Subject: Powered lower leg for below-knee amputees

Hello,

We run a group of prosthetic clinics. Many of our below-knee wearers work on their feet all day, and passive feet tire them. We need a powered ankle and foot, complete with its battery, pylon and socket, for wearers of up to 130 kg. We expect to fit 300 a year. They will be knocked against kerbs, ladders and van doors, and used in rain and street dirt, though not for wading.

The ankle must push off with 140 Nm at its peak and 18 Nm continuously, reach 210°/s unloaded, and have a drive rated at 200 W. We want at least 20° of powered toes-down travel, and at least 8° of toes-up give as the body rolls over the foot. With a flat battery the wearer must still be able to walk home on it. A charge should last 1,500 strides, and the wearer must be able to change the battery with one hand and no tools.

It has to go under trousers: at most 80 mm wide between shoe and socket, and at most 250 mm from the sole to the base of the first alignment joint. Without the shoe, the whole leg should stay under 4 kg.

It must work with what our clinics stock: four-screw pyramid adapters, 30 mm pylon tube, and 3 mm silicone liners with a 7 mm locking pin. The foot is size 27, for an ordinary size 44 shoe. We send a scan of each limb, and every socket is individual. The leg will have to pass the cyclic test of ISO 10328.

I understand you have the usual workshop for orthopaedic devices, with machining, sheet work, printing, laminating, moulding, electronics and finishing, and outside foundries, forges, extruders, heat treaters and component suppliers.

Regards,
Head of Prosthetics

---

**What a stride asks**

A wearer of 130 kg weighs 1,275 N. Standing on the ball of the foot, about 110 mm ahead of the ankle, he loads the joint with 1,275 N × 0.11 m = 140 Nm. The push-off asked for is just as large, but the continuous rating is only 18 Nm. If the motor had to carry the body as it rolls forward, its winding would make (140 / 18)² = 60 times its rated heat at the peak. A drive that works on both sides of neutral therefore loses.

I put a hard stop at neutral instead. The motor drives only from there toward toes-down, through 24°. The toes-up give comes from a bought carbon foot module, which bends by up to 10°. The same stop carries the wearer when the battery is flat.

**Fitting the drive between sole and pyramid**

I choose a ball screw behind the ankle, pulling up on a lever that points to the heel. The screw hangs on trunnions 95 mm above the ankle axis, and the axis is 75 mm above the sole. With the motor in line above the screw, the height would be 75 + 95 + 12 for the bearings + 72 for motor and encoder + 13 for the deck and dome, or 267 mm against 250. With the motor beside the screw, block and motor measure 18 + 33 + 15 = 66 mm across, and the trunnions add 11 mm a side: 88 mm against 80. So the motor hangs in front of the screw, shaft upward, with a belt across the top. The base of the pyramid then lies 75 + 144 = 219 mm above the sole.

The eye's lever is 38.9 mm at neutral and at most 40.5 mm in the travel, and the nut moves about 17 mm. At 140 Nm the tube pulls 140 / 0.0389 = 3.6 kN. The screw has 3 mm lead and the belt runs 40:15, so the ratio at neutral is 2π × 38.9 / 3 × 40 / 15 = 217. The 200 W motor gives 0.1 Nm continuously and 0.77 Nm at 28 A. At 85% efficiency that is 18.4 Nm and 142 Nm at the ankle.

The 3GT belt carries 0.77 Nm / 7.16 mm = 108 N. Two 10 × 26 × 8 angular contact bearings, of 5.35 kN dynamic rating each, take the screw's thrust, one in each direction. Trunnions and eye each have two PTFE-lined bushes, which share the 3.6 kN at 1.8 kN each against 3.9 kN. The ankle turns in two 15 mm bushes. Landing off a kerb on the forefoot, at twice the wearer's weight, puts about 3.6 kN on each, against 26 kN static.

The actuator block is milled from 7075. It runs down beside the motor as a cradle, with gap filler poured round the can. Silicone pads at the trunnions pass the heat on to the housing.

**Spring, stop and foot**

A rigid link would pass every heel strike straight into the screw, so a V-shaped leaf spring sits between tube and foot. Carbon laminate would save about 0.3 kg. I take 42CrMo4 because it can be milled to a taper and threaded in its tail for the clevis. The leg grows from about 8 to 12 mm thick toward the bend, which evens out the stress. At 25 mm ahead of the ankle it is 3.6 kN × 63 mm / (26 × 9.6² / 6) = 570 MPa. Hardening to 46 HRC and shot peening are there for its endurance. I estimate 1,100 Nm/rad at the ankle.

The spring's root is clamped in a milled 7075 foot structure by two M6 screws, which also hold the hard stop. The housing's chin lands on a 10 × 38 mm polyurethane pad, 33.5 mm from the axis: 140 / 0.0335 = 4.2 kN, or 11 MPa on the pad. The ankle shaft is stainless 303, because its end carries the angle sensor's magnet.

**Case and leg**

The housing is curved inside and out, so milling it from solid would turn most of the metal into chips. I split it along the middle and have both halves investment-cast in A356, with walls mostly about 2.5 mm thick that open toward the parting. Parting, ears, trunnion seats, deck and holes are then machined. Eight screws and two dowels join them. The screw at the chin is M5, as an M4 would have little fatigue margin there by my estimate; the M5 has 14.2 / 8.8 = 1.6 times the section, and wider bosses in both castings.

The pyramid cap bridges both halves on a flat deck, held by four M5 screws. At 140 Nm a rear screw sees 140 / (4 × 0.0173) = 2.0 kN of lift, against 5.5 Nm / (0.18 × 5 mm) = 6 kN of preload. The pyramid's neck is 13.7 mm square, which gives 140 Nm / (13.7³ / 6) = 330 MPa. Grade 2 titanium yields from 275 MPa, so the cap is stainless 420 tempered to 33 HRC, and heavier for it.

The pylon is 30 × 3 mm tube in 7075. The socket is printed in nylon straight from the limb's scan, which needs no plaster form or lay-up. Its neck is too slim to carry the moment in nylon, so a turned aluminium anchor runs 82 mm up inside it. The stop cover, holster and battery case are also printed in PA12, as 300 a year is few for injection tools. The foot cover and the boot round the screw are moulded rubber.

**Power, wiring and assembly**

Six 1.35 Ah cells give 22.2 V and 30 Wh, which is 108 kJ / 1,500 = 72 J for each stride. The battery slides into a holster behind the pylon. Two buttons on its flanks release it when one hand squeezes them. Two clamped hinges of 5° each let the holster follow the pylon's alignment. The pyramid lets the pylon lean back by 5°, which is 10 mm at the battery's top, and the hinges give 21 mm there. At 10° each, plug and grommet would stand 22.8 mm apart on 22.5 mm of lead. At 5° they stand 21.8 mm apart, and the leads lie in an S-bend of about 18 mm mean radius, six times their thickness. With both hinges home they stand only 20.9 mm apart, and the slack bows the leads to about half that radius.

The drive board sits on the actuator's right flank under a ribbed heat sink, and the control board in the left housing half. Battery and switch leads enter through a grommet in the parting, where they are potted. No cable crosses the ankle. Without power, three transistors short the windings, and the motor then damps the joint.

Assembly starts with the foot structure, spring, stop, clevis and shaft. The finished actuator is pinned on, the left half goes over it, and the holster's leads are plugged in while the right side is open. Then the right half closes on flange sealant, and pyramid cap, tube adapter, covers and carbon foot follow. The clinic adds pylon and socket. The pyramid cap comes off without opening the case, and the foot module once its cover is pulled off, the heel leaf unbolted and two M6 screws undone.

**Against the email**

- Peak 140 Nm: to be tested, as there is no margin. The sum gives 142 Nm at neutral with the spring slack, and about 140 Nm once it is wound up, which shortens the lever to 38.3 mm. Continuous 18 Nm: 18.4 Nm by the sum, which rests on 85% efficiency and leaves 2% to spare; to be tested. Drive of 200 W: missed, as the motor's rating is for 48 V. From the 22.2 V battery it gives at most 0.1 Nm × 806 rad/s = 81 W continuously. The motor has to be wound for 200 W at 22.2 V, which is 200 / 81 = 2.5 times as fast, and drive board and phase leads sized for 2.5 times the current. Still to be checked are the room for both, and whether the ball screw bears 7,700 rpm × 2.5 × 15 / 40 = 7,200 rpm.
- 210°/s: met at neutral and the battery's nominal 22.2 V, where 7,700 rpm / 217 is 213°/s. Missed by 3% where the lever is longest, at about 204°/s; the new winding, 2.5 times as fast, cures that.
- Toes-down travel: met, 24°. Toes-up give: 10° expected from the carbon module, to be tested under load.
- Walking with a flat battery: stop and damping provide for it; to be tested. There is no holding brake.
- 1,500 strides: I estimate 1,800 if each push-off swells to 28 A and dies away. Held at full current it takes 22.2 V × 27 A × 0.15 s = 90 J, and a charge gives only 1,200. The energy has to be worked out again with the new winding, and larger cells fitted if a stride needs over 72 J; to be tested. One-handed battery change: the two buttons provide for it; to be tested with wearers.
- Width: met, 72 mm at the battery. Height: met, 219 mm.
- Mass: I aimed at 3.15 kg. The pieces come to an estimated 3.6 kg, and most of the excess is the steel spring and cap. That is inside 4 kg, to be confirmed on the scales.
- Pyramids, tube, liner pin and shoe size: met, with four-screw pyramids, 30 mm tube, a 7.1 mm lock bore for the 7 mm pin, a 3 mm liner, and a size 27 foot in a size 44 shoe.
- Rain and dirt: seam, leads and pyramid screws are sealed, and the open underside drains; to be tested.
- Knocks from kerbs, ladders and van doors: not shown. The blows that housing, holster and battery case can bear have to be worked out, then tried.
- 130 kg and ISO 10328: the sums above are for 140 Nm and mostly static. Spring, stop and pyramid cap have to be worked out for fatigue at the standard's load for this weight, and the cyclic test is still to be run.
- 300 a year: the processes suit it. Nothing is costed.

Some weak spots stay open. A wearer of 130 kg walking briskly may ask for more than 140 Nm and will get only part of his push-off; the clinics have yet to say whether that will do or the drive must grow. A full 28 A held through every push-off heats the winding within minutes, and the controller then has to push less. That heat has to be worked out over a working day, and motor or cooling enlarged if the push fades. Two more have to be settled before release. The chin screw's fatigue sum is still to be done for the M5, and I will watch the screw in the cyclic test; if it breaks, the case can gape at the stop that carries the wearer. The battery leads bend most tightly where they enter the grommet, and a broken lead ends the push-off in mid-stride, so that bend is to be measured against the lead maker's advice with both hinges home, where the slack makes it tightest, and with both fully back. The model below still has the 48 V winding with the drive board and phase leads sized for it, and isn't released until these are changed too.

design.py (build123d, millimetres) builds the pieces and their assembly, and ends with product, the parts list, where each made piece names the folder of its shop programs. Its other words: bodies: what moves as one, the first standing still; joins: how the copies of a body hold; joints: a tree, each at 0 in the pose drawn; after: joints that move first; holds_by: the pair that keeps a setting, or hand, or load; stops: copies that meet at the end of a range; loops: pins that close a linkage; couples: gears, screws, belts and cables; springs: their two ends; cables: drawn only; order: each copy with the way it comes from, and how far; show: about six seconds of the product at work; stands: false if it is held, hung or bolted down; comes_out: pulls right out; along: threaded on before the wire is fixed; prop: only held or worked on; flexes: a piece that bends as the hinge; carries: the load of its use; yearly: how many are made in a year; spec: the ratings, loads, sizes and flows of such a product; drives: what moves each axis; unit: two parts of one bought reducer or screw; harnesses: wires and cables with their ends, holds and runs, cut to length. Part 1 of 4:

FILE: design.py
"""Powered ankle-foot prosthesis with battery, pylon and below-knee socket, standing in its shoe."""

import functools
import math

from build123d import *


def sin(degrees):
    return math.sin(math.radians(degrees))


def cos(degrees):
    return math.cos(math.radians(degrees))


def tan(degrees):
    return math.tan(math.radians(degrees))


def pitched(point, degrees, about=(0, 0)):
    """A side-view point (x, z, ...) turned toes-down about another."""
    x, z = point[0] - about[0], point[1] - about[1]
    return (about[0] + x * cos(degrees) + z * sin(degrees), about[1] - x * sin(degrees) + z * cos(degrees), *point[2:])


# Outlines are lists of corners (x, z) or (x, z, radius); turned profiles are (r, z) or (r, z, radius).
# Skins are rows: station, near edge, far edge, half width, fullness near, fullness far, place of the widest line.

# ---- Pose and ranges
ANKLE_HEIGHT = 94
SHANK_LEAN = 16
FOOT_PITCH = 4
TOES_DOWN = SHANK_LEAN + FOOT_PITCH
ANKLE_RANGE = 24
FOOT_FLEX, HEEL_FLEX, SPRING_FLEX = 10, 2, 4
HINGE_RANGE = 5  # as far as the battery's leads reach with slack

# ---- Fits and fasteners
PRESS = 0.03
PLAY = 0.04
LEAD_IN = 0.4
BUSH_FLANGE, SIDE_PLAY = 1, 0.1
PITCH = {2: 0.4, 2.5: 0.45, 3: 0.5, 4: 0.7, 5: 0.8, 6: 1, 8: 1.25}
CLEARANCE = {2: 2.4, 2.5: 2.9, 3: 3.4, 4: 4.5, 5: 5.5, 6: 6.6}
COUNTERBORE = {3: 6, 4: 7.5, 5: 9}
COUNTERSINK = {5: 11.2}  # ISO 10642 heads

# ---- Series spring and foot structure, along and square to the foot's mounting plane, from the ankle axis
PLATE_SLOPE = 17
PLATE_Z = -35
SPRING_VEE = 16
SPRING_NOSE = (66, -9)
SPRING_INNER_R, SPRING_THICK, SPRING_HALF = 5, 12, 13
SPRING_TAIL_X, SPRING_ROOT_X = -27, 16
TAIL_TOP, TAIL_THICK = -16, 9  # the pad for the clevis is thicker than the leg, so that holes and seat see half its stress
TAIL_UNDER = TAIL_TOP - TAIL_THICK
LEG_TOP, LEG_UNDER = [(SPRING_TAIL_X, TAIL_TOP), (-7, TAIL_TOP, 60)], [(SPRING_TAIL_X, TAIL_UNDER, 1), (-11, TAIL_UNDER, 30), (3, -23.4, 60)]
TAPER_ENDS, NOSE_SWELL = (48, 60), 3  # for even stress in steel
SEAT_Z = pitched(SPRING_NOSE, -SPRING_VEE)[1] + SPRING_INNER_R
SPRING_SCREW_Y = 5.5
ROOT_SCREW_X, TAIL_SCREW_X, HEAD_FRONT = 22.5, -20.5, 37
HEAD_POCKET = (10.6, 21.6)  # for a pair of M6 heads
SEAT_FRONT = 46  # long enough for the whole seat to stay pressed at 3.6 kN
SPRING_CENTRE = (34, -16)  # the tail swings about this point as the spring winds up
CHEEK_IN, CHEEK_OUT = 13.5, 19.5
BASE_TOP = -28
BRIDGE_REAR, BRIDGE_UNDER = 14, -6
CHANNEL_R = 6.5
SPRING_TUNNEL = [(-CHEEK_IN, BASE_TOP, 5.2), (CHEEK_IN, BASE_TOP, 5.2), (CHEEK_IN, BRIDGE_UNDER, 5.2), (-CHEEK_IN, BRIDGE_UNDER, 5.2)]
STRUCTURE_HEAD = [(SEAT_FRONT, 9, 4), (SEAT_FRONT, SEAT_Z, 2), (HEAD_FRONT, SEAT_Z, 5.5), (HEAD_FRONT, 26), (SPRING_ROOT_X, 26), (SPRING_ROOT_X, 13, 5.5)]
SOLE_RUN_OUT = [(13, PLATE_Z, 60), (19, PLATE_Z + 0.7, 2.5)]  # the toe leaf rolls onto it over its whole width
STRUCTURE_SIDE = [(-42, PLATE_Z), *SOLE_RUN_OUT, *(pitched(corner, SPRING_VEE) for corner in STRUCTURE_HEAD), (-6, 15.3, 13), (-29, -25, 8), (-42, -29, 2)]
STRUCTURE_WINDOWS = [[(14, -6.5, 2.5), (27, -7, 2.5), (19.5, -20, 2.5), (9, -14, 2.5)], [(-13, -9, 2.5), (-1, -24, 2.5), (-23, -24, 2.5)]]
BASE_WINDOW = [(-15, -10, 6.5), (3, -10, 6.5), (3, 10, 6.5), (-15, 10, 6.5)]  # lets water and grit out from under the spring
FOOT_BOSSES, FOOT_BOSS_D, FOOT_BOSS_H = [(-25, -11.5), (-25, 11.5)], 9, 4.5  # dowels in the toe leaf, 1.5 short of its underside
FOOT_THREAD = 12
FOOT_PLATE_W, FOOT_PLATE_THICK = 15, 4  # spreads the pull of both screws over the laminate
KICK_PIN, KICK_PIN_D, KICK_PIN_L = (9, -27), 6, 40
CHIN_X, PAD_THICK = 10, 3
STOP_FACE_X = CHIN_X + PAD_THICK
STOP_FLOOR, STOP_HEEL, STOP_LIP = 2.5, 12, 4
STOP_SIDE = [(STOP_FACE_X, -STOP_LIP), (SPRING_ROOT_X, -STOP_LIP), (SPRING_ROOT_X, 0), (HEAD_FRONT, 0), (HEAD_FRONT, 3, 1), (26, 5.5, 6),
             (14, STOP_HEEL, 2), (STOP_FACE_X, STOP_HEEL)]  # the heel falls away behind its face, and swings clear under the stop cover
PAD_SIZE = (10, 38)
EYE = (-38, -14)
EYE_HALF, CLEVIS_HALF, CLEVIS_GAP = 5.2, 12, 6.3
CLEVIS_BACK, CLEVIS_FRONT, CLEVIS_UNDER, CLEVIS_TOP, CLEVIS_SEAT = -28, -10, -21.5, -6.5, -8
CLEVIS_SIDE = [(-45.5, CLEVIS_TOP, 7.4), (-45.5, CLEVIS_UNDER, 7.4), (-34.5, CLEVIS_UNDER, 7.4), (-29, TAIL_TOP, 4.2), (CLEVIS_FRONT, TAIL_TOP, 0.5),
               (CLEVIS_FRONT, -9, 4), (SPRING_TAIL_X, CLEVIS_TOP, 20)]

# ---- Carbon foot module, size 27
LEAF_THICK, HEEL_THICK = 6, 4.5
LEAF_UNDER = PLATE_Z - LEAF_THICK
TOE_SIDE = [(-43, PLATE_Z), (-43, LEAF_UNDER), (118, LEAF_UNDER, 100), (182, -12), (180.6, -9.3), (123, PLATE_Z, 130)]
TOE_PLAN = [(-42, -20, 6), (20, -21), (110, -31, 100), (165, -23, 25), (179, -8, 10), (179, 8, 10), (165, 23, 25), (110, 31, 100), (20, 21), (-42, 20, 6)]
HEEL_SIDE = [(98, LEAF_UNDER), (6, LEAF_UNDER, 80), (-37, -73, 40), (-58, -75), (-57.7, -78.5), (-35.5, -77, 44), (7.5, LEAF_UNDER - HEEL_THICK, 76), (98, LEAF_UNDER - HEEL_THICK)]
HEEL_PLAN = [(-55, -19, 17), (20, -22), (96, -27, 4), (96, 27, 4), (20, 22), (-55, 19, 17)]
LEAF_BOLTS = [(88, -19), (88, 19)]
WEDGE_SIDE, WEDGE_HALF = [(-17, LEAF_UNDER), (-17, -58.1), (-8, -52.2), (2, -47.1), (12, -43.7), (12, LEAF_UNDER)], 10
FLEX_CENTRE = (45, PLATE_Z - LEAF_THICK / 2)
COVER_WALL, SOCK_WALL = 2.5, 0.6
RIM_BEAD_W, RIM_BEAD_H = 4, 1
COVER_ROWS = [(-85, -52, -32, 6, 2.5, 2.5, -44), (-81, -60, -16, 18, 3, 2.5, -44), (-71, -65, -2, 27, 3.6, 2.8, -44), (-54, -66, 8, 32, 4.5, 3, -44),
              (-20, -63, 14, 34, 4.5, 3.4, -44), (15, -65, 14, 36, 4.5, 3.4, -46), (50, -72, 2, 39, 5, 2.8, -52), (80, -75, -19, 42, 5, 2.3, -58),
              (115, -75, -42, 43, 6, 2.4, -61), (150, -72, -48, 37, 6, 2.6, -61), (172, -68, -51, 25, 5, 2.6, -60), (181, -65, -53, 14, 3, 2.5, -59),
              (184, -62, -56, 6, 2.5, 2.5, -59)]
HEEL_CATCH, HEEL_CATCH_HALF = [(-90, -70), (-56, -70), (-56, -58.5), (-65, -57.5), (-65, -50.5, 1.5), (-90, -46)], 22
TOE_CATCH = [(159, -80), (190, -80), (190, -40), (172, -40), (166, -57, 3), (159, -58, 1)]
BALL_BED = [(98, -76), (124, -76), (124, -69.5), (98, -69.5)]
COVER_OPENING = [(-95, -6), (-45, -11, 40), (-20, -21, 40), (20, -24, 60), (68, -38, 14), (86, -17), (86, 30), (-95, 30)]

# ---- Ankle axis
SHAFT_D, SHAFT_BORE, SHAFT_HALF = 15, 11, 27.5
COLLAR_D, COLLAR_W, COLLAR_SINK = 17, 1, (17.5, 1.2)  # the shaft's collar lies below the face of the left cheek
ANKLE_BUSH_D, ANKLE_BUSH_L, ANKLE_BUSH_FLANGE_D = 17, 8, 23  # ISO 3547 flanged bush 15 x 17 x 9
COLLAR_Y, EAR_Y = CHEEK_OUT - COLLAR_SINK[1], CHEEK_OUT + SIDE_PLAY + BUSH_FLANGE
MAGNET_D, MAGNET_H = 6, 2.5
EAR_R, EAR_PAD_R, EAR_LAND_R, AXIS_HOLE_D = 15.5, 23.5, 12, 14
CATCH_Y, CATCH_BARB = SHAFT_HALF + 1.3, 0.5  # the step behind which the stop cover snaps

# ---- Housing, from the ankle axis, upright
WALL = 2.5
HOUSING_TOP = 134
BODY_ROWS = [(-20, -29, 30, 30, 4, 3.2, 0), (5, -28, 30, 30.1, 4, 3.2, 0), (28, -29, 32.5, 30.5, 4, 3.1, -1), (52, -38, 37.5, 32.5, 4, 3, -2),
             (76, -48, 40.5, 34.5, 4, 2.9, -3), (95, -55, 41, 35.3, 4, 2.8, -4), (112, -61, 40.5, 35.5, 4, 2.7, -4)]
SHOULDER_ROWS = [BODY_ROWS[-1], (118, -52.5, 39.4, 34.5, 3.4, 2.5, -2.7), (124, -44, 37.4, 32.7, 2.8, 2.3, -1.5), (128, -39, 35.4, 32, 2.3, 2.1, -0.8),
                 (137, -35, 34, 31.8, 2.1, 2, 0)]
SNOUT_ROWS = [(16, -52, -8, 18.5, 2.3, 2.3, -30), (48, -53.5, -8, 19.5, 2.3, 2.3, -29), (70, -51.5, -8, 20, 2.3, 2.3, -27), (100, -52, -8, 20, 2.3, 2.3, -25)]
ROOM_ROWS = [(-24, -26.5, 27.5, 27.5, 4, 3.2, 0), (5, -25.5, 27.5, 27.6, 4, 3.2, 0), (28, -26.4, 30, 28, 4, 3.1, -1), (52, -35.3, 35, 30, 5, 3, -2),
             (76, -45.3, 38, 32, 4, 2.9, -3), (95, -52.3, 38.5, 32.8, 4, 2.8, -4), (110, -55, 38, 33, 3.8, 2.7, -4), (117, -48.5, 36.9, 32, 3.3, 2.5, -2.7),
             (123, -41.5, 35, 30.2, 2.8, 2.3, -1.6), (128.4, -35, 32.5, 29.3, 2.2, 2.1, -0.8)]
REAR_EDGE, REAR_SLOPE = (-21, 22), 33
STOP_SLOPE = PLATE_SLOPE + SPRING_VEE
HOUSING_SIDE = [(-14.9, -3.5), (14, 0), pitched((CHIN_X, 16), STOP_SLOPE), pitched((CHIN_X, 70), STOP_SLOPE), (50, HOUSING_TOP), (-80, HOUSING_TOP),
                pitched((REAR_EDGE[0] - 60, REAR_EDGE[1]), REAR_SLOPE, REAR_EDGE), REAR_EDGE]
CHIN = [pitched(corner, STOP_SLOPE) for corner in [(14, 22), (5, 23, 3), (1, 30, 4), (1, 55), (14, 55)]]
CHIN_WEB = [pitched(corner, STOP_SLOPE) for corner in [(14, 10), (-9, 10), (-7, 32, 8), (1.5, 50), (14, 50)]]
REAR_PAD, REAR_PAD_Y = [(-17, 17), (-14, 27, 2), (-22, 34, 3), (-33, 33), (-33, 17)], 16.5
LUG_HALF, LUG_TOP, LUG_ROOM_HALF = 22, 119, 13
LUG_SIDE = [(-51, 86), (-65, 112, 6), (-65, LUG_TOP, 2), (-44, LUG_TOP), (-44, 86)]
LUG_ROOM = [(-50, 90), (-62.5, 113, 4), (-62.5, LUG_TOP - WALL), (-40, LUG_TOP - WALL), (-40, 90)]
LUG_PAD = [(-62, 89), (-42, 95, 5), (-42, 118, 4), (-48, 126), (-70, 126)]
LUG_RECESS = [(-64, 90), (-45, 97, 4), (-45, 110, 6), (-52, 125), (-75, 125)]
TOP_LUG_R, TOP_LUG_HALF, SEAM_LUG_R = 5, 9, 4
LUG_BLEND_ROWS = [(104, 32, 40.2, 4, 2, 2.4, 36), (116, 30, 41.3, 7.5, 3, 3.5, 36), (128, 28, 41.8, 8.8, 4, 6, 35)]
# x, z, thread, length, seat of the head from the parting, side of the head (+1 left)
CASE_SCREWS = [(37, 128.5, 4, 14, 5, -1), (-38, 128.5, 4, 14, 5, -1), (-15, 22, 4, 30, 22, -1),
               (24.5, 31, 5, 25, 12, 1), (35, 54, 3, 10, 5, 1), (38, 78, 3, 10, 5, 1), (-48.7, 79, 3, 10, 5, 1), (-50.7, 52, 3, 10, 5, 1)]
HEEL_POST_R = 4  # the heel screw's post is slim where the clevis screws rise toward it
DOWELS, DOWEL_D, DOWEL_L = [(33, 47), (-50, 90)], 3, 10
DOWEL_SEAT = DOWEL_L / 2 + 0.2
DOWEL_SLOT_W, DOWEL_FLOAT = DOWEL_D + 0.02, 0.3  # the right half takes the rear dowel in a slot, so that their distance may stray
FLANGE_D, FLANGE_BORE, FLANGE_PLAY = 59, 34, 0.1  # the pyramid cap's flange lies in a recess, on a deck across both halves
DECK_Z, DECK_ROOT_R = 131, 0.5
DECK_SIDE = [(-45, 126), (-30, 126), (-8, 123.5), (45, 123.5), (45, DECK_Z), (-45, DECK_Z)]  # its underside rises over the belt guard
DECK_OPENING = [(21, -6), (21, 3, 5), (0, 24, 8), (-21, 3, 5), (-21, -6)]
FLANGE_SCREW_R, FLANGE_SCREW_L, FLANGE_GRIP, FLANGE_NOTCH_W = 24.5, 10, 2, 10.4  # four M5, their heads sunk in notches
FLANGE_SCREWS = [(FLANGE_SCREW_R * cos(a), FLANGE_SCREW_R * sin(a)) for a in (45, 135, 225, 315)]
CORBEL = [(12, 12), (12, 0, 1.5), (27.9, 0, 7), (28.3, -11), (40, -14), (40, 12)]  # a cove leads each rear screw's pull into the trunnion's pad
CORBEL_ENDS, CORBEL_SLOPE = (-20, 12), 10
KEY_PIN_D, KEY_PIN_L, KEY_PIN_HOLE, KEY_PIN_AT = 3, 8, 3.2, (0, FLANGE_SCREW_R)  # squares the pyramid to the foot
GROMMET_X, GROMMET_D, GROMMET_BORE = -56.5, 9, 6.6
GROMMET_SEAT = GROMMET_D - 0.4  # the closing halves squeeze it
POTTED_LEADS = [(0, -1.55, 2.9), (0, 1.55, 2.9), (-2, 0, 0.8), (2, 0, 0.8)]  # x, y, diameter
ANTENNA, ANTENNA_AT, ANTENNA_HOLE = (14, 14, 3), (17, 8.5), 4  # up the lug's rear face and from the parting, between the hinge links
GAUGE, GAUGE_AT = (7, 7, 0.5), (-0.5, EAR_Y, 21.5)  # on the web between the left chin and ear, square to and along the stop's face
LIGHT_Z, LIGHT_D, LIGHT_X, LIGHT_BACK = 89, 3, 38.3, 2.2
TRUNNION, TRUNNION_BOSS_R = (-18, 95), 11.5
TRUNNION_PAD, TRUNNION_PAD_Y = [(-28, 62, 8), (-8, 62, 8), (2, 95, 30), (-4, 125, 4), (-32, 125, 4), (-38, 95, 30)], 28
CAP_SIDE = [(-13, -12, 11.5), (13, -12, 11.5), (10.5, 28, 6), (-10.5, 28, 6)]
CAP_BRIM = [(-15, -12, 11.5), (13.8, -12, 11.5), (11.3, 28, 6), (-12.5, 28, 6)]
CAP_Y, CAP_HEIGHT, BRIM_Y = 31, 3.4, 33.1
CAP_BOSS_R, CAP_BOSS_H = 10, 0.5
CAP_SCREWS = [(-7.5, 16), (7.5, 16)]
PLUG_Z = 21.5
PLUG_WINDOW = [(-5.5, PLUG_Z - 3.5, 2.2), (5.5, PLUG_Z - 3.5, 2.2), (5.5, PLUG_Z + 3.5, 2.2), (-5.5, PLUG_Z + 3.5, 2.2)]
REAR_COVER = [(-0.5, 26, 2), (-8, 24, 6), (-14, 19, 10), (-29, 17, 14), (-38, 5, 6), (-38, -5, 6), (-29, -17, 14), (-14, -19, 10), (-8, -24, 6), (-0.5, -26, 2),
              (-0.5, -14, 1), (-31, -14, 13), (-31, 14, 13), (-0.5, 14, 1)]
REAR_SCREWS, COVER_THICK = [(-4, -20.5), (-4, 20.5)], 1.5
STOP_COVER_ROWS = [(-30, -60, 66, 32.9, 4, 3.8, 5), (4, -60, 50.5, 32.9, 4, 3.4, 5), (16, -60, 44, 32.9, 4, 3.2, 5), (30, -60, 35, 32.9, 4, 3, 5)]
STOP_COVER_EDGE = 25  # stays off the root screws' heads when the stop pad is squeezed
STOP_COVER_BAND = [(-12, -12, 11), (12, -12, 11), (14, 10, 10), (STOP_COVER_EDGE, 20, 4), (STOP_COVER_EDGE, 60), (11.3, 60), (11.3, 42, 2), (5, 35, 6), (5, 26, 10), (-12, 8, 11)]

# ---- Actuator, from the trunnion, z up the ball screw
SCREW_D, SCREW_LEAD, SCREW_END, JOURNAL_D = 14, 3, -66, 10
NUT_D, NUT_L, NOSE_D, NOSE_L, FINE_PITCH = 24, 22, 20, 8, 1
NOSE_TAPPED, NOSE_DRILLED = NOSE_L + 1.6, NOSE_L + 3.6
TUBE_L, TUBE_D, TUBE_BORE, TUBE_DEPTH, EYE_FLAT = 40, 18.5, 15, 25, 10
TUBE_GUARD_D, TUBE_GUARD_L = 23, 13
BLOCK_HALF, BLOCK_REAR, BLOCK_FRONT, BLOCK_TOP, BLOCK_UNDER = 18, -17, 50.5, 12, -15
BLOCK_STEP = (24, -2)
CRADLE_Y, CRADLE_END = 1, -32  # left of the motor the block runs on down, and takes the heat of its can
BLOCK_PLAN = [(BLOCK_REAR, -BLOCK_HALF, 6), (BLOCK_FRONT, -BLOCK_HALF, 4), (BLOCK_FRONT, BLOCK_HALF, 16), (BLOCK_REAR, BLOCK_HALF, 6)]
SPIGOT_D, SPIGOT_END, BLOCK_BORE = 26, -18.5, 16
THRUST_D, THRUST_W, THRUST_Z = 26, 8, -12.5  # 7000 angular contact pair
THRUST_TOP = THRUST_Z + 2 * THRUST_W
RETAINER_D, RETAINER_H, RETAINER_BORE, RETAINER_SLOT = 28, 8.5, 20, (3, 1.5)
BELT_PITCH, BELT_WIDTH, BELT_BACK, BELT_CORD = 3, 9, 1.25, 0.38  # 3GT, 51 teeth
SCREW_TEETH, MOTOR_TEETH, MOTOR_X = 40, 15, 33.07
GROOVE_D, GROOVE_DEPTH, GROOVE_FLANK, TOOTH_TIP_R = 1.8, 1.2, 10, 0.3  # the groove for a 3GT belt
PULLEY_FLANGE_R = 20
TEETH_FROM, TEETH_TO = 13.8, 23.3
LOCKNUT_Z, LOCKNUT_FLATS, LOCKNUT_H, SCREW_TOP = 14.5, 17, 10, 25.6
KEY_W, KEY_L, KEY_Z, KEYSEAT = 3, 8, 8.5, 1.8  # DIN 6885
HUB_D, HUB_TOP, HUB_BORE, HUB_SCREW_ANGLES = 17, 28.7, 5.03, (0, 90)  # the bore leaves room for retaining compound
HUB_SCREW_Z = (TEETH_TO + HUB_TOP) / 2
MOTOR_D, MOTOR_L, MOTOR_FACE, MOTOR_SHAFT, MOTOR_FLAT, MOTOR_PILOT = 30, 64, 8, 5, 2, 14
MOTOR_SLIDE = 0.8  # tensions the belt
MOTOR_POCKET, MOTOR_RECESS, MOTOR_RECESS_Z = 31, (22.6, 22), 10.2
ENCODER_D, ENCODER_L, ROTOR_D, ROTOR_L = 22, 8, 14, 44
MOTOR_SCREWS = [(MOTOR_X + 11 * cos(a), 11 * sin(a)) for a in (45, 135, 225, 315)]
PIN_D, BUSH_D, BUSH_L, BUSH_FLANGE_D = 8, 10, 4.5, 15  # ISO 3547 flanged bush; its bore is 8 once it is pressed in
TRUNNION_Y, TRUNNION_SEAT = BLOCK_HALF + BUSH_FLANGE + SIDE_PLAY, 10
GAP_PAD_BORE, GAP_PAD_THICK = 15.5, 1.5
BOOT_R, BOOT_ROOT_R, BOOT_WALL, BOOT_END, BOOT_RIBS, BOOT_PITCH = 15.5, 13.7, 1.2, -51, 4, 6
BOOT_GRIP, BOOT_NECK_Z = 0.3, SPIGOT_END - 2
BOOT_VENT_D = 2  # two breather holes in the neck pass the air that the nut displaces
GUARD_WALL, GUARD_LUG, GUARD_SCREWS = 1.2, 2.6, [(35, 13.5), (35, -13.5)]
GUARD_RIDGE_HALF, GUARD_SHOULDER_Z = 9.5, TEETH_TO + 0.7  # beside locknut and hub the roof steps down, under the housing's corbels
SINK_SCREWS, SINK_FOOT, SINK_FOOT_R, SPACER = [(19, 6), (19, -9)], (39.6, -46), 2.5, 0.5
SINK_SIDE = [(15, -49, 2), (46.5, -49, 4), (46.5, -3, 2), (26, -3, 3.5), (23, 10, 3), (15, 10, 3)]
SINK_BASE, SINK_RIB, SINK_STEP_Z, SINK_PAD, THERMAL_THICK = 2, 1.2, -14, 0.8, 1
SINK_GROOVES, SINK_GROOVE_W, SINK_GROOVE_END = [18.5 + 3.5 * k for k in range(8)], 2, -42

# ---- Boards
BOARD_THICK = 1.6
DRIVE_Y = -BLOCK_HALF - SPACER
DRIVE_BOARD = [(14, -50, 1), (47.5, -50, 4), (47.5, 2, 2), (38, 12, 2), (38, 27.5, 2), (20, 27.5, 1), (20, 11, 1), (14, 11, 1), (14, -15.5, 1), (-2, -15.5, 1), (-2, -35.5, 1), (14, -35.5, 1)]
BATTERY_PLUG, PHASE_PLUG, SENSOR_PLUG, LINK_PLUG, SWITCH_PLUG = (34, 21.8), (2.7, -19), (30.5, -46.6), (44, -17.5), (32, 1.5)
CONTROL_Y = 23
CONTROL_BOARD = [(-22, 47, 3), (19, 47, 3), (25, 80, 5), (25, 114, 3), (-6, 114, 3), (-6, 83, 9), (-34, 83, 1), (-34, 72, 3)]
CONTROL_SCREWS = [(-18, 78.5), (15, 51.5), (20.5, 109.5)]
ENCODER_THICK = 1
ENCODER_BOARD = [(-11.3, -10.3, 10), (11.3, -10.3, 10), (9.3, 26.5, 5), (-9.3, 26.5, 5)]
BATTERY_BOARD, BATTERY_BOARD_R, BATTERY_BOARD_Z, CHARGE_LIGHT_Y = (36, 45), 5.5, 151, 11
VOLTS, LINK_Z = 22.2, 67
TIE_MOUNT, TIE_MOUNT_AT = (8, 8, 3), (36, 5, LINK_Z)
LEAD_CLIP_ANGLE, LEAD_CLIP_R, LEAD_CLIP_Z, LEAD_CLIP_BORE = 235, 25, 17.5, 5.6
LINK_NETS = "VLINK GND +5V ENC_A ENC_B CURRENT FAULT DIR PWM WAKE BRIDGE_NTC MOTOR_NTC"
SENSOR_NETS = "+5V GND HALL1 HALL2 HALL3 MOTOR_NTC ENC_A ENC_B"
ENCODER_NETS = "+3V3 GND SDA SCL"
SWITCH_NETS = "FUSED VLINK"
GAUGE_NETS = "+3V3 GAUGE_P GAUGE_N GND -"

# ---- Battery, holster and hinge
LOWER_PIVOT, LOWER_CLAMP, UPPER_PIVOT, UPPER_CLAMP = (-53, 102), (-58, 112), (-68, 131), (-58, 131)
HINGE_OUT, HINGE_POCKET, HINGE_SCALLOP_D = 26, 1.5, 8.2
HINGE_SIDE = [(-55, 92, 5.5), (-44.5, 100, 5.5), (-52, 116, 6), (-59, 123, 3.2), (-51.5, 126, 3), (-51.5, 138.8, 4), (-74.5, 137, 5.5), (-74.5, 121, 14)]
HINGE_WINDOW = [(-73.2, 125.8, 1.7), (-72.4, 120.3, 4), (-67.6, 113.2, 1.7), (-60.5, 119.3, 2), (-60.5, 125.8, 1.7)]
HINGE_BAR, HINGE_BAR_D, HINGE_BAR_L = (-69, 120.5), 4, 50
PACK_X = -47
PACK_ROWS = [(140, -73.5, -24.5, 28.5, 6, 6, -49), (152, -75, -22.7, 31.5, 6, 6, -49), (172, -75.5, -21.5, 34.5, 6, 6, -48), (196, -74, -20.8, 36, 6, 6, -47),
             (218, -72, -20.8, 35.6, 6, 6, -47), (226, -71, -21.6, 35, 6, 6, -47), (231, -70.3, -24, 34.4, 6, 6, -47), (234, -69, -26.5, 33.2, 6, 6, -47),
             (235, -66.5, -28.5, 30.8, 6, 6, -47)]
PACK_SIDE = [(-80, 130), (-43, 130), (-15, 153.5), (-15, 234.9), (-46, 234.9, 70), (-80, 225.5)]
GROOVE_HALF, TOP_GROOVE, TOP_EDGE_R = 3, 0.7, 1.5
CAP_NOTCH = [(-GROOVE_HALF, 223, 1), (GROOVE_HALF, 223, 1), (GROOVE_HALF, 235), (-GROOVE_HALF, 235)]
SCOOP, SCOOP_R = [(-25, 142), (-23, 197), (-25, 238)], 120  # the front is hollowed toward the pylon; the cells leave room for 2 mm of it
HOLSTER_FLOOR, SEAM_Z, TAB_TOP, TAB_HALF = 142.5, 197, 204.5, 15
OVERTRAVEL = 0.8  # the battery can be pushed so far past the latch, against 0.5 of scatter in the printed pieces
TUB_FLOOR, RIM_GAP = HOLSTER_FLOOR + OVERTRAVEL, OVERTRAVEL + 0.3
SEAT_PAD, SEAT_PAD_X, SEAT_PAD_SQUEEZED = (12, 26, 4), -44, 2.9  # foam lifts it back, and holds the barbs against their ledges with about 25 N
SEAT_RECESS, SEAT_PAD_Z = (SEAT_PAD[0] + 1, SEAT_PAD[1] + 1), HOLSTER_FLOOR - 0.7
FLUTE = [(25.5, HOLSTER_FLOOR), (28.6, 152), (31.6, 172), (31.8, 194)]  # the pocket's thick walls are cored, which leaves room for grit
FLUTE_W, FLUTE_XS, REAR_FLUTE_Y = 12, (-60, -46), 10.5
HOLSTER_FOOT = [(-73.5, 125.5, 5), (-53, 125.5, 4), (-53, 141), (-72, 141), (-73.5, 138)]
FOOT_ROOM_HALF = 14
HOLSTER_BOSS, HOLSTER_BOSS_X = [(10.5, 146, 2), (23, 146, 2), (23, 177, 2), (17, 177, 2), (10.5, 162, 5)], -76.3
DRAINS, DRAIN_D = [(-49, -21), (-49, 21), (-68.5, 0)], 3  # all drip clear of the housing's seam
TUB_BOTTOM, TUB_TOP, TUB_R, TUB_WALL, TUB_PLAY = (41, 49), (44, 65), 7, 1.5, 0.3
GUIDE_TOP = 156  # up to here tub and pocket are parallel, and lead the socket onto the plug
TUB_KEY_X, TUB_KEY_W = PACK_X - 24.5, 4  # a battery turned round stops on the holster's rim
TUB_CHAMFER, TUB_CHAMFER_SLOPE = (-32, TUB_FLOOR), 40
CAP_ROOM, CAP_WALL, TUB_LAP = (42, 62), 2, 6
CELL, CELL_COUNT, CELL_TAB_X, CELL_PAD = (35, 6, 70), 6, 11, (12, 36, 5)
CELL_ROOM = (TUB_BOTTOM[0] - 2 * TUB_WALL, TUB_BOTTOM[1] - 2 * TUB_WALL)
SWELL_PAD, EDGE_PAD, TOP_SQUEEZE = (28, 66, 6), (44, 34, 2), 1.2  # foam holds the stack all round, and lets it swell by a tenth
CELL_Z = BATTERY_BOARD_Z + CELL_PAD[2]
CELL_YS = [(k - (CELL_COUNT - 1) / 2) * CELL[1] for k in range(CELL_COUNT)]
CONTACT_X, CONTACT_BODY, BLADE_Y, POLARISER_Y = -59, (7, 16), 2.5, 5.8
LIGHT_PIPE_D, LIGHT_PIPE_L = 2.5, 4.5
SWITCH_AT, SWITCH_D = (-73.5, 0, 134), 6
BUTTON_FACE = [(-12.5, 205, 1), (12.5, 205, 1), (9.5, 226, 9), (-9.5, 226, 9)]
BUTTON_Y, BUTTON_BACK, BUTTON_Z = 36, 29.5, 216
BEAD_Y, BEAD_Z, BEAD_R, BEAD_HALF, BUTTON_SWING, FIN_Z = 29.6, 228.5, 1.25, 9, 5, 207  # each button hangs on a bead along its top
BARB_Z, BARB_Y, BARB_HALF = 200.5, 34.2, 6
RIB_Y, BUTTON_SPRING_D, BUTTON_SPRING_WIRE, BUTTON_SPRING_L = CELL_ROOM[1] / 2 + TUB_WALL, 6, 0.6, 9

# ---- Pyramids and pylon: the four-screw pyramid of modular prostheses, 30 mm tube
DOME_TOP, DOME_R, POST_R = 144, 30, 10.5
PYRAMID_W, PYRAMID_H, PYRAMID_ANGLE, SET_SCREW_H = 17.5, 11, 14, 7
PYRAMID_ROOT_R, PYRAMID_FLOOR = 4.2, -1.4
DOME_RISE = math.sqrt(DOME_R ** 2 - POST_R ** 2)
RECEIVER_R, RECEIVER_BORE, RECEIVER_FLAT, RECEIVER_H, MOUTH_R, SEAT_ANGLE = 20, 25, 18.5, 14, 16.5, 30
MOUTH_DROP = DOME_RISE - (DOME_R / cos(SEAT_ANGLE) - MOUTH_R * tan(SEAT_ANGLE))
RECEIVER_CORNER, RECEIVER_DEPTH = 6, 15.5  # room for the pyramid to tilt 5 degrees each way
DISC_R, DISC_RIM, DOME_FOOT_R = 31, 1.5, 19
DISC_WALL = 0.85
PYLON_D, PYLON_WALL, PYLON_FROM, PYLON_L, PYLON_SPIGOT = 30, 3, 187, 72, 36
ADAPTER_Z = DOME_TOP - MOUTH_DROP
CLAMP_L, CLAMP_DEPTH, CLAMP_R, CLAMP_SLIT = 50, 30, 17.5, 1.5
SLIT_SAW_D, SLIT_PATH, LUG_FROM = 40, [(30, 72), (30, 39)], 34.5
CLAMP_SCREW, CLAMP_SEAT, CLAMP_LUG_R = (19.5, 42), 6.5, 24.5
CLAMP_LUG = [(0, -17), (8, -15), (26, -6), (26, 7), (18, 7, 4), (10, 14), (0, 17)]
CLAMP_Z = PYLON_FROM + PYLON_L + CLAMP_L - CLAMP_DEPTH
STUD_D, STUD_PITCH, STUD_L, PLATE_R, PLATE_H = 36, 1.5, 12, 21.5, 9  # M36 x 1.5 of a socket anchor

# ---- Socket and liner, from the socket's lower end
SOCKET_Z = CLAMP_Z - MOUTH_DROP + PLATE_H
SOCKET_WALLS, LINER_WALL = (5.5, 4, 3.5, 3.5, 3.5), 3
SOCKET_ROWS = [(0, -22.5, 23, 22.5, 2, 2, 0), (20, -22.5, 24.5, 23, 2, 2, 0), (42, -22.5, 26, 23.5, 2, 2, 1), (54, -27, 32, 29, 2, 2, 2), (70, -32, 39, 35, 2, 2, 3),
               (105, -38, 44, 40, 2, 2, 3), (160, -44, 47, 45, 2, 2, 2), (195, -44, 53, 47, 2, 2, 4), (220, -44, 58, 48, 2, 2, 7), (265, -44, 60, 49, 2, 2, 8)]
LIMB_ROWS = [(44.2, -13, 13, 13, 2, 2, 0), (50, -19.2, 19.2, 19.2, 2, 2, 0), (64, -23.5, 23.5, 23.5, 2, 2, 0), (82, -28.8, 28.8, 28.8, 2, 2, 0),
             *[(z, a + wall, b - wall, h - wall, *rest) for (z, a, b, h, *rest), wall in zip(SOCKET_ROWS[5:], SOCKET_WALLS)]]
KNEE_ROWS = [(246, -38, 56, 44, 2, 2, 9), (262, -26, 53, 37, 2, 2, 14), (273, -8, 46, 25, 2, 2, 20), (279, 13, 33, 9, 2, 2, 23)]
SOCKET_TRIM = [(70, 215), (44, 216, 30), (12, 252, 25), (-20, 252, 18), (-36, 186, 14), (-60, 184), (-60, 280), (70, 280)]
LOCK_D, LOCK_L, LOCK_TOP, LOCK_BUTTON_Z, LOCK_BUTTON_D, LINER_PIN = 34.4, 24, 40, 26, 6, (7, 26)
ANCHOR_R, ANCHOR_FLOOR, ANCHOR_RIM, ANCHOR_BORE, ANCHOR_THROAT, GLUE_GAP = 21, 44, (30, 82), STUD_D - STUD_PITCH, 24, 0.1
COLLAR_R, COLLAR_H, COLLAR_SLIT = 23.5, 11, 2.5
COLLAR_LUG, COLLAR_SCREW_Y, COLLAR_SEAT = [(-19, 13.5), (-7.5, 31.5, 4), (7.5, 31.5, 4), (19, 13.5)], 26, 5.5

# ---- Shoe, from the floor under the ankle
SHOE_ROWS = [(-92, 34, 60, 6, 3, 2.5, 44), (-89, 27, 76, 18, 4, 2.8, 45), (-79, 25, 101, 30, 5, 3.1, 46), (-58, 25, 118, 36.5, 6, 3.6, 48), (-20, 24, 126, 39.5, 6, 4.4, 48),
             (15, 19, 124, 41, 6, 4.2, 44), (50, 11, 99, 44, 6, 2.9, 34), (80, 6, 76, 46.5, 6, 2.5, 26), (115, 5, 52, 47.5, 6, 2.7, 22), (150, 5, 42, 42.5, 6, 3, 21),
             (180, 8, 36, 32, 6, 3, 21), (202, 13, 31, 19, 4, 3, 21), (210, 17, 26, 7, 3, 2.5, 21)]
SHOE_COLLAR = [(-100, 96), (-70, 94, 60), (-25, 89, 80), (30, 92), (60, 92), (60, 150), (-100, 150)]
SOLE_SIDE = [(-100, 0), (-22, 0), (-22, 21), (12, 16, 80), (72, 0, 120), (155, 0, 200), (220, 14), (220, 20), (155, 7, 200), (72, 8, 120), (12, 23, 80), (-22, 27.5), (-100, 28.5)]
SOLE_PLAN = [(-91, -35, 33), (10, -36, 100), (115, -52, 150), (190, -32, 60), (214, -11, 12), (214, 11, 12), (190, 32, 60), (115, 52, 150), (10, 36, 100), (-91, 35, 33)]
TONGUE_ROWS = [(66, -40, 86, 38, 4, 2.2, 8), (84, -40, 67, 37.5, 4, 2.6, 8), (106, -40, 50, 37, 4, 2.9, 6), (122, -40, 41, 36, 4, 2.8, 2), (138, -40, 31, 35, 4, 2.4, -4)]
TONGUE_SIDE = [(36, 68), (95, 68), (60, 136), (15, 136, 9), (11, 100, 10), (16, 86)]
STRAP_SIDE = [(44, 50, 3), (58, 40, 3), (92, 80), (72, 95)]
APRON_SIDE = [(46, 72), (76, 36, 40), (160, 29, 100), (205, 29), (205, 90), (46, 90)]
COUNTER_SIDE = [(-100, 30), (-100, 91), (-72, 88, 40), (34, 52), (34, 30)]
BIT_AT, BIT_SLOPE = (77, 0, 82), 38


# ---------------------------------------------------------------- Modelling helpers

def spans(corners):
    """The lines (start, end) and arcs (start, end, middle, centre) round a list of corners."""
    stops = []
    for before, corner, after in zip(corners[-1:] + corners, corners, corners[1:] + corners[:1]):
        at = Vector(*corner[:2])
        if len(corner) < 3:
            stops.append((at, at))
            continue
        back, on = (Vector(*before[:2]) - at).normalized(), (Vector(*after[:2]) - at).normalized()
        half, inward = back.get_angle(on) / 2, (back + on).normalized()
        reach, centre = corner[2] / tan(half), at + inward * (corner[2] / sin(half))
        stops.append((at + back * reach, at + on * reach, centre - inward * corner[2], centre))
    out = []
    for stop, following in zip(stops, stops[1:] + stops[:1]):
        if len(stop) > 2:
            out.append(stop)
        if (following[0] - stop[1]).length > 1e-6:
            out.append((stop[1], following[0]))
    return out


def outline(corners):
    return Face(Wire([Edge.make_line(*s) if len(s) == 2 else Edge.make_three_point_arc(s[0], s[2], s[1]) for s in spans(corners)]))


def disc(centre, radius):
    return Face(Wire.make_circle(radius)).moved(Pos(*centre))


def oblong(centre, size, radius=0):
    return [(centre[0] + i * size[0] / 2, centre[1] + j * size[1] / 2, radius)[:3 if radius else 2] for i, j in ((-1, -1), (1, -1), (1, 1), (-1, 1))]


def grown(corners, by):
    return Face(outline(corners).outer_wire().offset_2d(by))


def belt_loop(screw_r, motor_r):
    """Two circles, about the screw and the motor, and their tangents."""
    lean = math.degrees(math.acos((screw_r - motor_r) / MOTOR_X))
    a, d = [(screw_r * cos(lean), s * screw_r * sin(lean)) for s in (1, -1)]
    b, c = [(MOTOR_X + motor_r * cos(lean), s * motor_r * sin(lean)) for s in (1, -1)]
    return Face(Wire([Edge.make_three_point_arc(a, (-screw_r, 0), d), Edge.make_line(d, c), Edge.make_three_point_arc(c, (MOTOR_X + motor_r, 0), b), Edge.make_line(b, a)]))


def as_face(shape):
    return outline(shape) if isinstance(shape, list) else shape


def extrude_y(shape, y0, y1, mode=Mode.ADD):
    """Extrudes a side view (x, z) from y0 to y1."""
    extrude(Plane.XZ.offset(-y0) * as_face(shape), abs(y1 - y0), dir=(0, math.copysign(1, y1 - y0), 0), mode=mode)


def extrude_z(shape, z0, z1, mode=Mode.ADD):
    """Extrudes a plan (x, y) from z0 up to z1."""
    extrude(Plane.XY.offset(z0) * as_face(shape), z1 - z0, dir=(0, 0, 1), mode=mode)


def extrude_x(shape, x0, x1, mode=Mode.ADD):
    """Extrudes a front view (y, z) from x0 forward to x1."""
    extrude(Plane.YZ.offset(x0) * as_face(shape), x1 - x0, dir=(1, 0, 0), mode=mode)


def revolve_z(profile, mode=Mode.ADD):
    revolve(Plane.XZ * outline(profile), Axis.Z, mode=mode)


def hole(at, along, d, depth, mouth=0):
    """A flat-ended hole; mouth is the diameter of its 90 degree countersink or lead-in."""
    plane = Plane(origin=at, z_dir=along)
    add(Solid.make_cylinder(d / 2, depth, plane), mode=Mode.SUBTRACT)
    if mouth:
        add(Solid.make_cone(mouth / 2, d / 2, (mouth - d) / 2, plane), mode=Mode.SUBTRACT)


def tap_drill_depth(d, depth):
    return depth + 2 * PITCH[d]


def tapped_hole(at, along, d, depth):
    hole(at, along, d, depth)
    hole(at, along, d - PITCH[d], tap_drill_depth(d, depth))


def reamed_hole(at, along, d, depth, tight=0):
    hole(at, along, d - tight, depth, d + 2 * LEAD_IN)
    hole(at, along, d - 0.2, depth + 0.6)


def even(rows, count):
    """Rows at even steps, on curves that pass through the given ones without overshoot."""
    steps = [math.hypot(b[0] - a[0], max(abs(v - u) for u, v in zip(a[1:4], b[1:4]))) for a, b in zip(rows, rows[1:])]
    rates = [[(v - u) / h for u, v in zip(a, b)] for a, b, h in zip(rows, rows[1:], steps)]
    slopes = [rates[0], *([2 * p * q / (p + q) if p * q > 0 else 0 for p, q in zip(a, b)] for a, b in zip(rates, rates[1:])), rates[-1]]
    out = []
    for i in range(count):
        s, k = i * sum(steps) / (count - 1), 0
        while k < len(steps) - 1 and s > steps[k]:
            s, k = s - steps[k], k + 1
        t, h = s / steps[k], steps[k]
        out.append([(1 + 2 * t) * (1 - t) ** 2 * a + t * (1 - t) ** 2 * h * p + t * t * (3 - 2 * t) * b + t * t * (t - 1) * h * q
                    for a, b, p, q in zip(rows[k], rows[k + 1], slopes[k], slopes[k + 1])])
    return out


def section(row, past):
    """A superellipse at height row[0]; with past, only its +y half, carried on straight to y = -past."""
    z, near, far, half, n_near, n_far, widest = row
    points = []
    for angle in range(0, 360, 15):
        n, reach = (n_far, far - widest) if cos(angle) > 0 else (n_near, widest - near)
        r = (abs(cos(angle)) ** n + abs(sin(angle)) ** n) ** (-1 / n)
        points.append(Vector(widest + reach * r * cos(angle), half * r * sin(angle), z))
    if past is None:
        return Wire([Edge.make_spline(points[12:] + points[:12], periodic=True, parameters=list(range(25)))])
    way = Vector(0, half * math.pi / 12, 0)
    curve = Edge.make_spline(points[:13], [way, -way], parameters=list(range(13)), scale=False)
    back = [points[12], Vector(near, -past, z), Vector(far, -past, z), points[0]]
    return Wire([curve, *(Edge.make_line(a, b) for a, b in zip(back, back[1:]))])


def skin(rows, past=None, count=16):
    """A smooth solid along z through rows."""
    return Solid.make_loft([section(row, past) for row in even(rows, count)])


def inset(rows, wall):
    """The rows of the face that lies one wall inside a skin."""
    out = []
    for k, row in enumerate(rows):
        a, b = rows[max(k - 1, 0)], rows[min(k + 1, len(rows) - 1)]
        near, far, half = (wall * min(math.hypot(1, (b[i] - a[i]) / (b[0] - a[0])), 2) for i in (1, 2, 3))
        out.append((row[0], row[1] + near, row[2] - far, row[3] - half, *row[4:]))
    return out


def lying(rows):
    """A skin along x, with its near edge below."""
    return skin(rows, count=36).moved(Plane(origin=(0, 0, 0), x_dir=(0, 0, 1), z_dir=(1, 0, 0)).location)


UP, DOWN, LEFT, RIGHT = (0, 0, 1), (0, 0, -1), (0, 1, 0), (0, -1, 0)
ROOT = Rot(0, SPRING_VEE, 0) * Pos(0, 0, SEAT_Z)  # the seat of the spring's upper leg
REAR_FACE = Pos(REAR_EDGE[0], 0, REAR_EDGE[1]) * Rot(0, REAR_SLOPE, 0)  # the housing's lower rear edge

LUG_SLOPE = math.degrees(math.atan2(LUG_SIDE[0][0] - LUG_SIDE[1][0], LUG_SIDE[1][1] - LUG_SIDE[0][1]))
ANTENNA_SEAT = Pos(LUG_SIDE[0][0], 0, LUG_SIDE[0][1]) * Rot(0, -90 - LUG_SLOPE, 0) * Pos(*ANTENNA_AT)
GAUGE_SEAT = Rot(0, STOP_SLOPE, 0) * Pos(*GAUGE_AT) * Rot(90, 0, 0)
CORBEL_UNDER = Pos(FLANGE_SCREWS[1][0], 0, DECK_Z + FLANGE_GRIP - FLANGE_SCREW_L) * Rot(0, CORBEL_SLOPE, 0)  # level with the rear screws' tips


def point(frame, x, y, z):
    return tuple((frame * Pos(x, y, z)).position)


def way(frame, x, y, z):
    return tuple((frame * Pos(x, y, z)).position - frame.position)


# ---------------------------------------------------------------- Foot

def make_toe_leaf():
    with BuildPart() as leaf:
        extrude_y(TOE_SIDE, -35, 35)
        extrude_z(TOE_PLAN, -50, 0, Mode.INTERSECT)
        for x, y in FOOT_BOSSES:
            hole((x, y, PLATE_Z), DOWN, FOOT_BOSS_D, LEAF_THICK)
        for x, y in LEAF_BOLTS:
            hole((x, y, PLATE_Z), DOWN, CLEARANCE[5], LEAF_THICK)
    return leaf.part


def make_heel_leaf():
    with BuildPart() as leaf:
        extrude_y(HEEL_SIDE, -35, 35)
        extrude_z(HEEL_PLAN, -90, -30, Mode.INTERSECT)
        for x, y in LEAF_BOLTS:
            hole((x, y, LEAF_UNDER - HEEL_THICK), UP, CLEARANCE[5], HEEL_THICK, COUNTERSINK[5])
    return leaf.part


def make_heel_wedge():
    with BuildPart() as wedge:
        extrude_z(WEDGE_SIDE, 0, 2 * WEDGE_HALF)
    return wedge.part


def cover_inside(lining=0):
    rows = [(-82.5, -50, -34, 5, 2.5, 2.5, -44), *inset(COVER_ROWS, COVER_WALL)[1:-2], (179.5, -62.5, -55.5, 12, 3, 2.5, -59), (181.5, -60.5, -57.5, 5, 2.5, 2.5, -59)]
    return lying([(x - math.copysign(lining, x), near + lining, far - lining, half - lining, *rest) for x, near, far, half, *rest in rows])


@functools.cache
def cover_last():
    """The room inside the foot cover, less the bed under the ball and the pockets that hold the tips of both leaves."""
    with BuildPart() as catches:
        extrude_y(HEEL_CATCH, -HEEL_CATCH_HALF, HEEL_CATCH_HALF)
        extrude_y(TOE_CATCH, -40, 40)
        extrude_y(BALL_BED, -18, 18)
        add([Rot(0, PLATE_SLOPE, 0) * leaf for leaf in (make_toe_leaf(), make_heel_leaf())], mode=Mode.SUBTRACT)
    with BuildPart() as last:
        add(cover_inside())
        add(catches.part, mode=Mode.SUBTRACT)
    return last.part


@functools.cache
def cover_outside():
    """The foot cover as a solid lump, with the bead round its opening."""
    with BuildPart() as lump:
        add(lying(inset(COVER_ROWS, -RIM_BEAD_H)))
        extrude_y(grown(COVER_OPENING, RIM_BEAD_W), -60, 60, Mode.INTERSECT)
        extrude_y(COVER_OPENING, -60, 60, Mode.SUBTRACT)
        add(lying(COVER_ROWS))
    return lump.part


def make_foot_cover():
    with BuildPart() as cover:
        add(cover_outside())
        extrude_y(COVER_OPENING, -60, 60, Mode.SUBTRACT)
        add(cover_last(), mode=Mode.SUBTRACT)
    return cover.part


def make_foot_structure():
    with BuildPart() as structure:
        extrude_y(STRUCTURE_SIDE, -CHEEK_OUT, CHEEK_OUT)
        for window in STRUCTURE_WINDOWS:
            extrude_y(window, -CHEEK_OUT, CHEEK_OUT, Mode.SUBTRACT)
        # The channel for the spring: open above behind the bridge, and a tunnel between bridge and base
        extrude_z(oblong((BRIDGE_REAR - 40, 0), (80, 2 * CHEEK_IN), CHANNEL_R), BASE_TOP, 30, Mode.SUBTRACT)
        extrude_x(SPRING_TUNNEL, BRIDGE_REAR - CHANNEL_R, 60, Mode.SUBTRACT)
        extrude(ROOT * outline(oblong((25, 0), (50, 2 * CHEEK_IN))), 20, dir=way(ROOT, *UP), mode=Mode.SUBTRACT)
        extrude_z(BASE_WINDOW, PLATE_Z, BASE_TOP, Mode.SUBTRACT)
        for x, y in FOOT_BOSSES:
            extrude_z(disc((x, y), (FOOT_BOSS_D - PLAY) / 2), PLATE_Z - FOOT_BOSS_H, PLATE_Z)
            tapped_hole((x, y, PLATE_Z - FOOT_BOSS_H), UP, 6, FOOT_THREAD)
        for y in (-SPRING_SCREW_Y, SPRING_SCREW_Y):
            hole(point(ROOT, ROOT_SCREW_X, y, 0), way(ROOT, *DOWN), 6, 19)
        hole((0, CHEEK_OUT, 0), RIGHT, *COLLAR_SINK)
        hole((0, COLLAR_Y, 0), RIGHT, SHAFT_D, COLLAR_Y + CHEEK_OUT, SHAFT_D + 2 * LEAD_IN)
        hole((KICK_PIN[0], CHEEK_OUT, KICK_PIN[1]), RIGHT, KICK_PIN_D - PRESS, 2 * CHEEK_OUT, KICK_PIN_D + 2 * LEAD_IN)
    return structure.part


def make_foot_plate():
    """Under the toe leaf. Two screws at 10 kN press the laminate with 50 MPa, and hold 46 N m of yaw by friction alone."""
    with BuildPart() as plate:
        extrude_z(slot(*FOOT_BOSSES, FOOT_PLATE_W), 0, FOOT_PLATE_THICK)
        for x, y in FOOT_BOSSES:
            hole((x, y, 0), UP, CLEARANCE[6], FOOT_PLATE_THICK)
    return plate.part


def make_series_spring():
    """At 3.6 kN the leg bears 570 MPa, and the clevis's seat 290 MPa of compression; that is 1,100 N m a radian at the ankle."""
    def vee(offset, radius, leg, taper_end):
        level, root = SPRING_NOSE[1] - offset, pitched((SPRING_ROOT_X, SEAT_Z - SPRING_INNER_R + offset), SPRING_VEE)
        return [*leg, (taper_end, level, 40), (SPRING_NOSE[0] + offset / tan(SPRING_VEE / 2), level, radius), root]

    outer_r, throat_r = SPRING_INNER_R + SPRING_THICK, SPRING_INNER_R + NOSE_SWELL / (1 / sin(SPRING_VEE / 2) - 1)
    with BuildPart() as spring:
        extrude_y(vee(outer_r, outer_r, LEG_UNDER, TAPER_ENDS[1]) + vee(SPRING_INNER_R, throat_r, LEG_TOP, TAPER_ENDS[0])[::-1], -SPRING_HALF, SPRING_HALF)
        for y in (-SPRING_SCREW_Y, SPRING_SCREW_Y):
            hole(point(ROOT, ROOT_SCREW_X, y, 0), way(ROOT, *UP), CLEARANCE[6], SPRING_THICK)
            hole((TAIL_SCREW_X, y, TAIL_UNDER), UP, 6, TAIL_THICK)
    return spring.part


def make_hard_stop():
    """Clamps the spring's root; the housing's chin lands on its heel at neutral, and its lip passes that thrust to the foot structure."""
    with BuildPart() as stop:
        extrude_y(STOP_SIDE, -CHEEK_OUT, CHEEK_OUT)
        extrude_z(oblong((ROOT_SCREW_X, 0), HEAD_POCKET, 5), STOP_FLOOR, STOP_HEEL, Mode.SUBTRACT)
        for y in (-SPRING_SCREW_Y, SPRING_SCREW_Y):
            hole((ROOT_SCREW_X, y, 0), UP, CLEARANCE[6], STOP_FLOOR)
    return stop.part


def make_stop_pad():
    with BuildPart() as pad:
        extrude_z(oblong((0, 0), PAD_SIZE, 1), 0, PAD_THICK)
    return pad.part


def make_clevis():
    """Bolted flat on the side of the tail that push-off compresses. Two M6 at 14 kN each keep the seat shut, so it neither rocks nor pries them."""
    with BuildPart() as clevis:
        extrude_y(CLEVIS_SIDE, -CLEVIS_HALF, CLEVIS_HALF)
        extrude_z(oblong((CLEVIS_BACK - 15, 0), (30, 2 * CLEVIS_GAP), 3), CLEVIS_UNDER, CLEVIS_TOP, Mode.SUBTRACT)
        hole((EYE[0], -CLEVIS_HALF, EYE[1]), LEFT, CLEVIS_BORE, 2 * CLEVIS_HALF, PIN_D + 2 * LEAD_IN)
        extrude_z(oblong((TAIL_SCREW_X, 0), HEAD_POCKET, 5), CLEVIS_SEAT, CLEVIS_TOP, Mode.SUBTRACT)
        for y in (-SPRING_SCREW_Y, SPRING_SCREW_Y):
            hole((TAIL_SCREW_X, y, CLEVIS_SEAT), DOWN, CLEARANCE[6], CLEVIS_SEAT - TAIL_TOP)
    return clevis.part


PIN_R = (PIN_D - PLAY) / 2
CLEVIS_BORE = 2 * PIN_R - PRESS  # the pin is fast in the cheeks, and turns only in the bushes
CLIP_Z, CLIP_GROOVE = 2 * CLEVIS_HALF + 0.1, (6, 0.75)  # DIN 6799 size 6
CLEVIS_PIN = [(0, -1.8), (5.5, -1.8), (6, -1.3), (6, 0), (PIN_R, 0), (PIN_R, CLIP_Z), (CLIP_GROOVE[0] / 2, CLIP_Z), (CLIP_GROOVE[0] / 2, CLIP_Z + CLIP_GROOVE[1]),
              (PIN_R, CLIP_Z + CLIP_GROOVE[1]), (PIN_R, CLIP_Z + 2), (PIN_R - 0.5, CLIP_Z + 2.5), (0, CLIP_Z + 2.5)]


def turned_piece(profile):
    with BuildPart() as piece:
        revolve_z(profile)
    return piece.part


def make_clevis_pin():
    return turned_piece(CLEVIS_PIN)


SHAFT_R, SHAFT_TIGHT_R = (SHAFT_D - PLAY) / 2, (SHAFT_D + PRESS) / 2
SHAFT_OUTSIDE = [(SHAFT_R - LEAD_IN, -SHAFT_HALF), (SHAFT_R, LEAD_IN - SHAFT_HALF), (SHAFT_R, -CHEEK_OUT), (SHAFT_TIGHT_R, LEAD_IN - CHEEK_OUT), (SHAFT_TIGHT_R, COLLAR_Y),
                 (COLLAR_D / 2, COLLAR_Y), (COLLAR_D / 2, COLLAR_Y + COLLAR_W), (SHAFT_R, COLLAR_Y + COLLAR_W), (SHAFT_R, SHAFT_HALF - LEAD_IN), (SHAFT_R - LEAD_IN, SHAFT_HALF)]
SHAFT_BORE_DEPTH, MAGNET_POCKET = 50, MAGNET_D + 0.1


def make_ankle_shaft():
    """Hollow from the right; its closed left end carries the encoder's magnet, so its steel is not magnetic."""
    with BuildPart() as shaft:
        revolve_z([(0, -SHAFT_HALF), *SHAFT_OUTSIDE, (0, SHAFT_HALF)])
        hole((0, 0, -SHAFT_HALF), UP, SHAFT_BORE, SHAFT_BORE_DEPTH)
        hole((0, 0, SHAFT_HALF), DOWN, MAGNET_POCKET, MAGNET_H)
    return shaft.part


# ---------------------------------------------------------------- Housing

@functools.cache
def housing_outside(stock=0):
    """The left half as a solid lump, with stock on the parting and the top."""
    with BuildPart() as lump:
        add(skin(BODY_ROWS, past=3))
        add(skin(SHOULDER_ROWS, past=3, count=10))
        add(skin(SNOUT_ROWS, past=4, count=8))
        add(skin(LUG_BLEND_ROWS, past=2, count=6))
        extrude_y(LUG_SIDE, -5, LUG_HALF)
        for x, z, *_ in CASE_SCREWS[:2]:
            extrude_y(oblong((x - math.copysign(5, x), z), (10 + 2 * TOP_LUG_R, 2 * TOP_LUG_R), TOP_LUG_R - 0.1), -5, TOP_LUG_HALF)
        for x, z, _, _, seat, _ in CASE_SCREWS[-2:]:
            extrude_y(disc((x, z), SEAM_LUG_R), -5, seat)
        extrude_y(LUG_RECESS, LUG_HALF, 40, Mode.SUBTRACT)
        side_view = outline([(x, z + stock * (z == HOUSING_TOP)) for x, z in HOUSING_SIDE]) + disc((0, 0), EAR_R)
        extrude_y(side_view, -stock, 40, Mode.INTERSECT)
    return lump.part
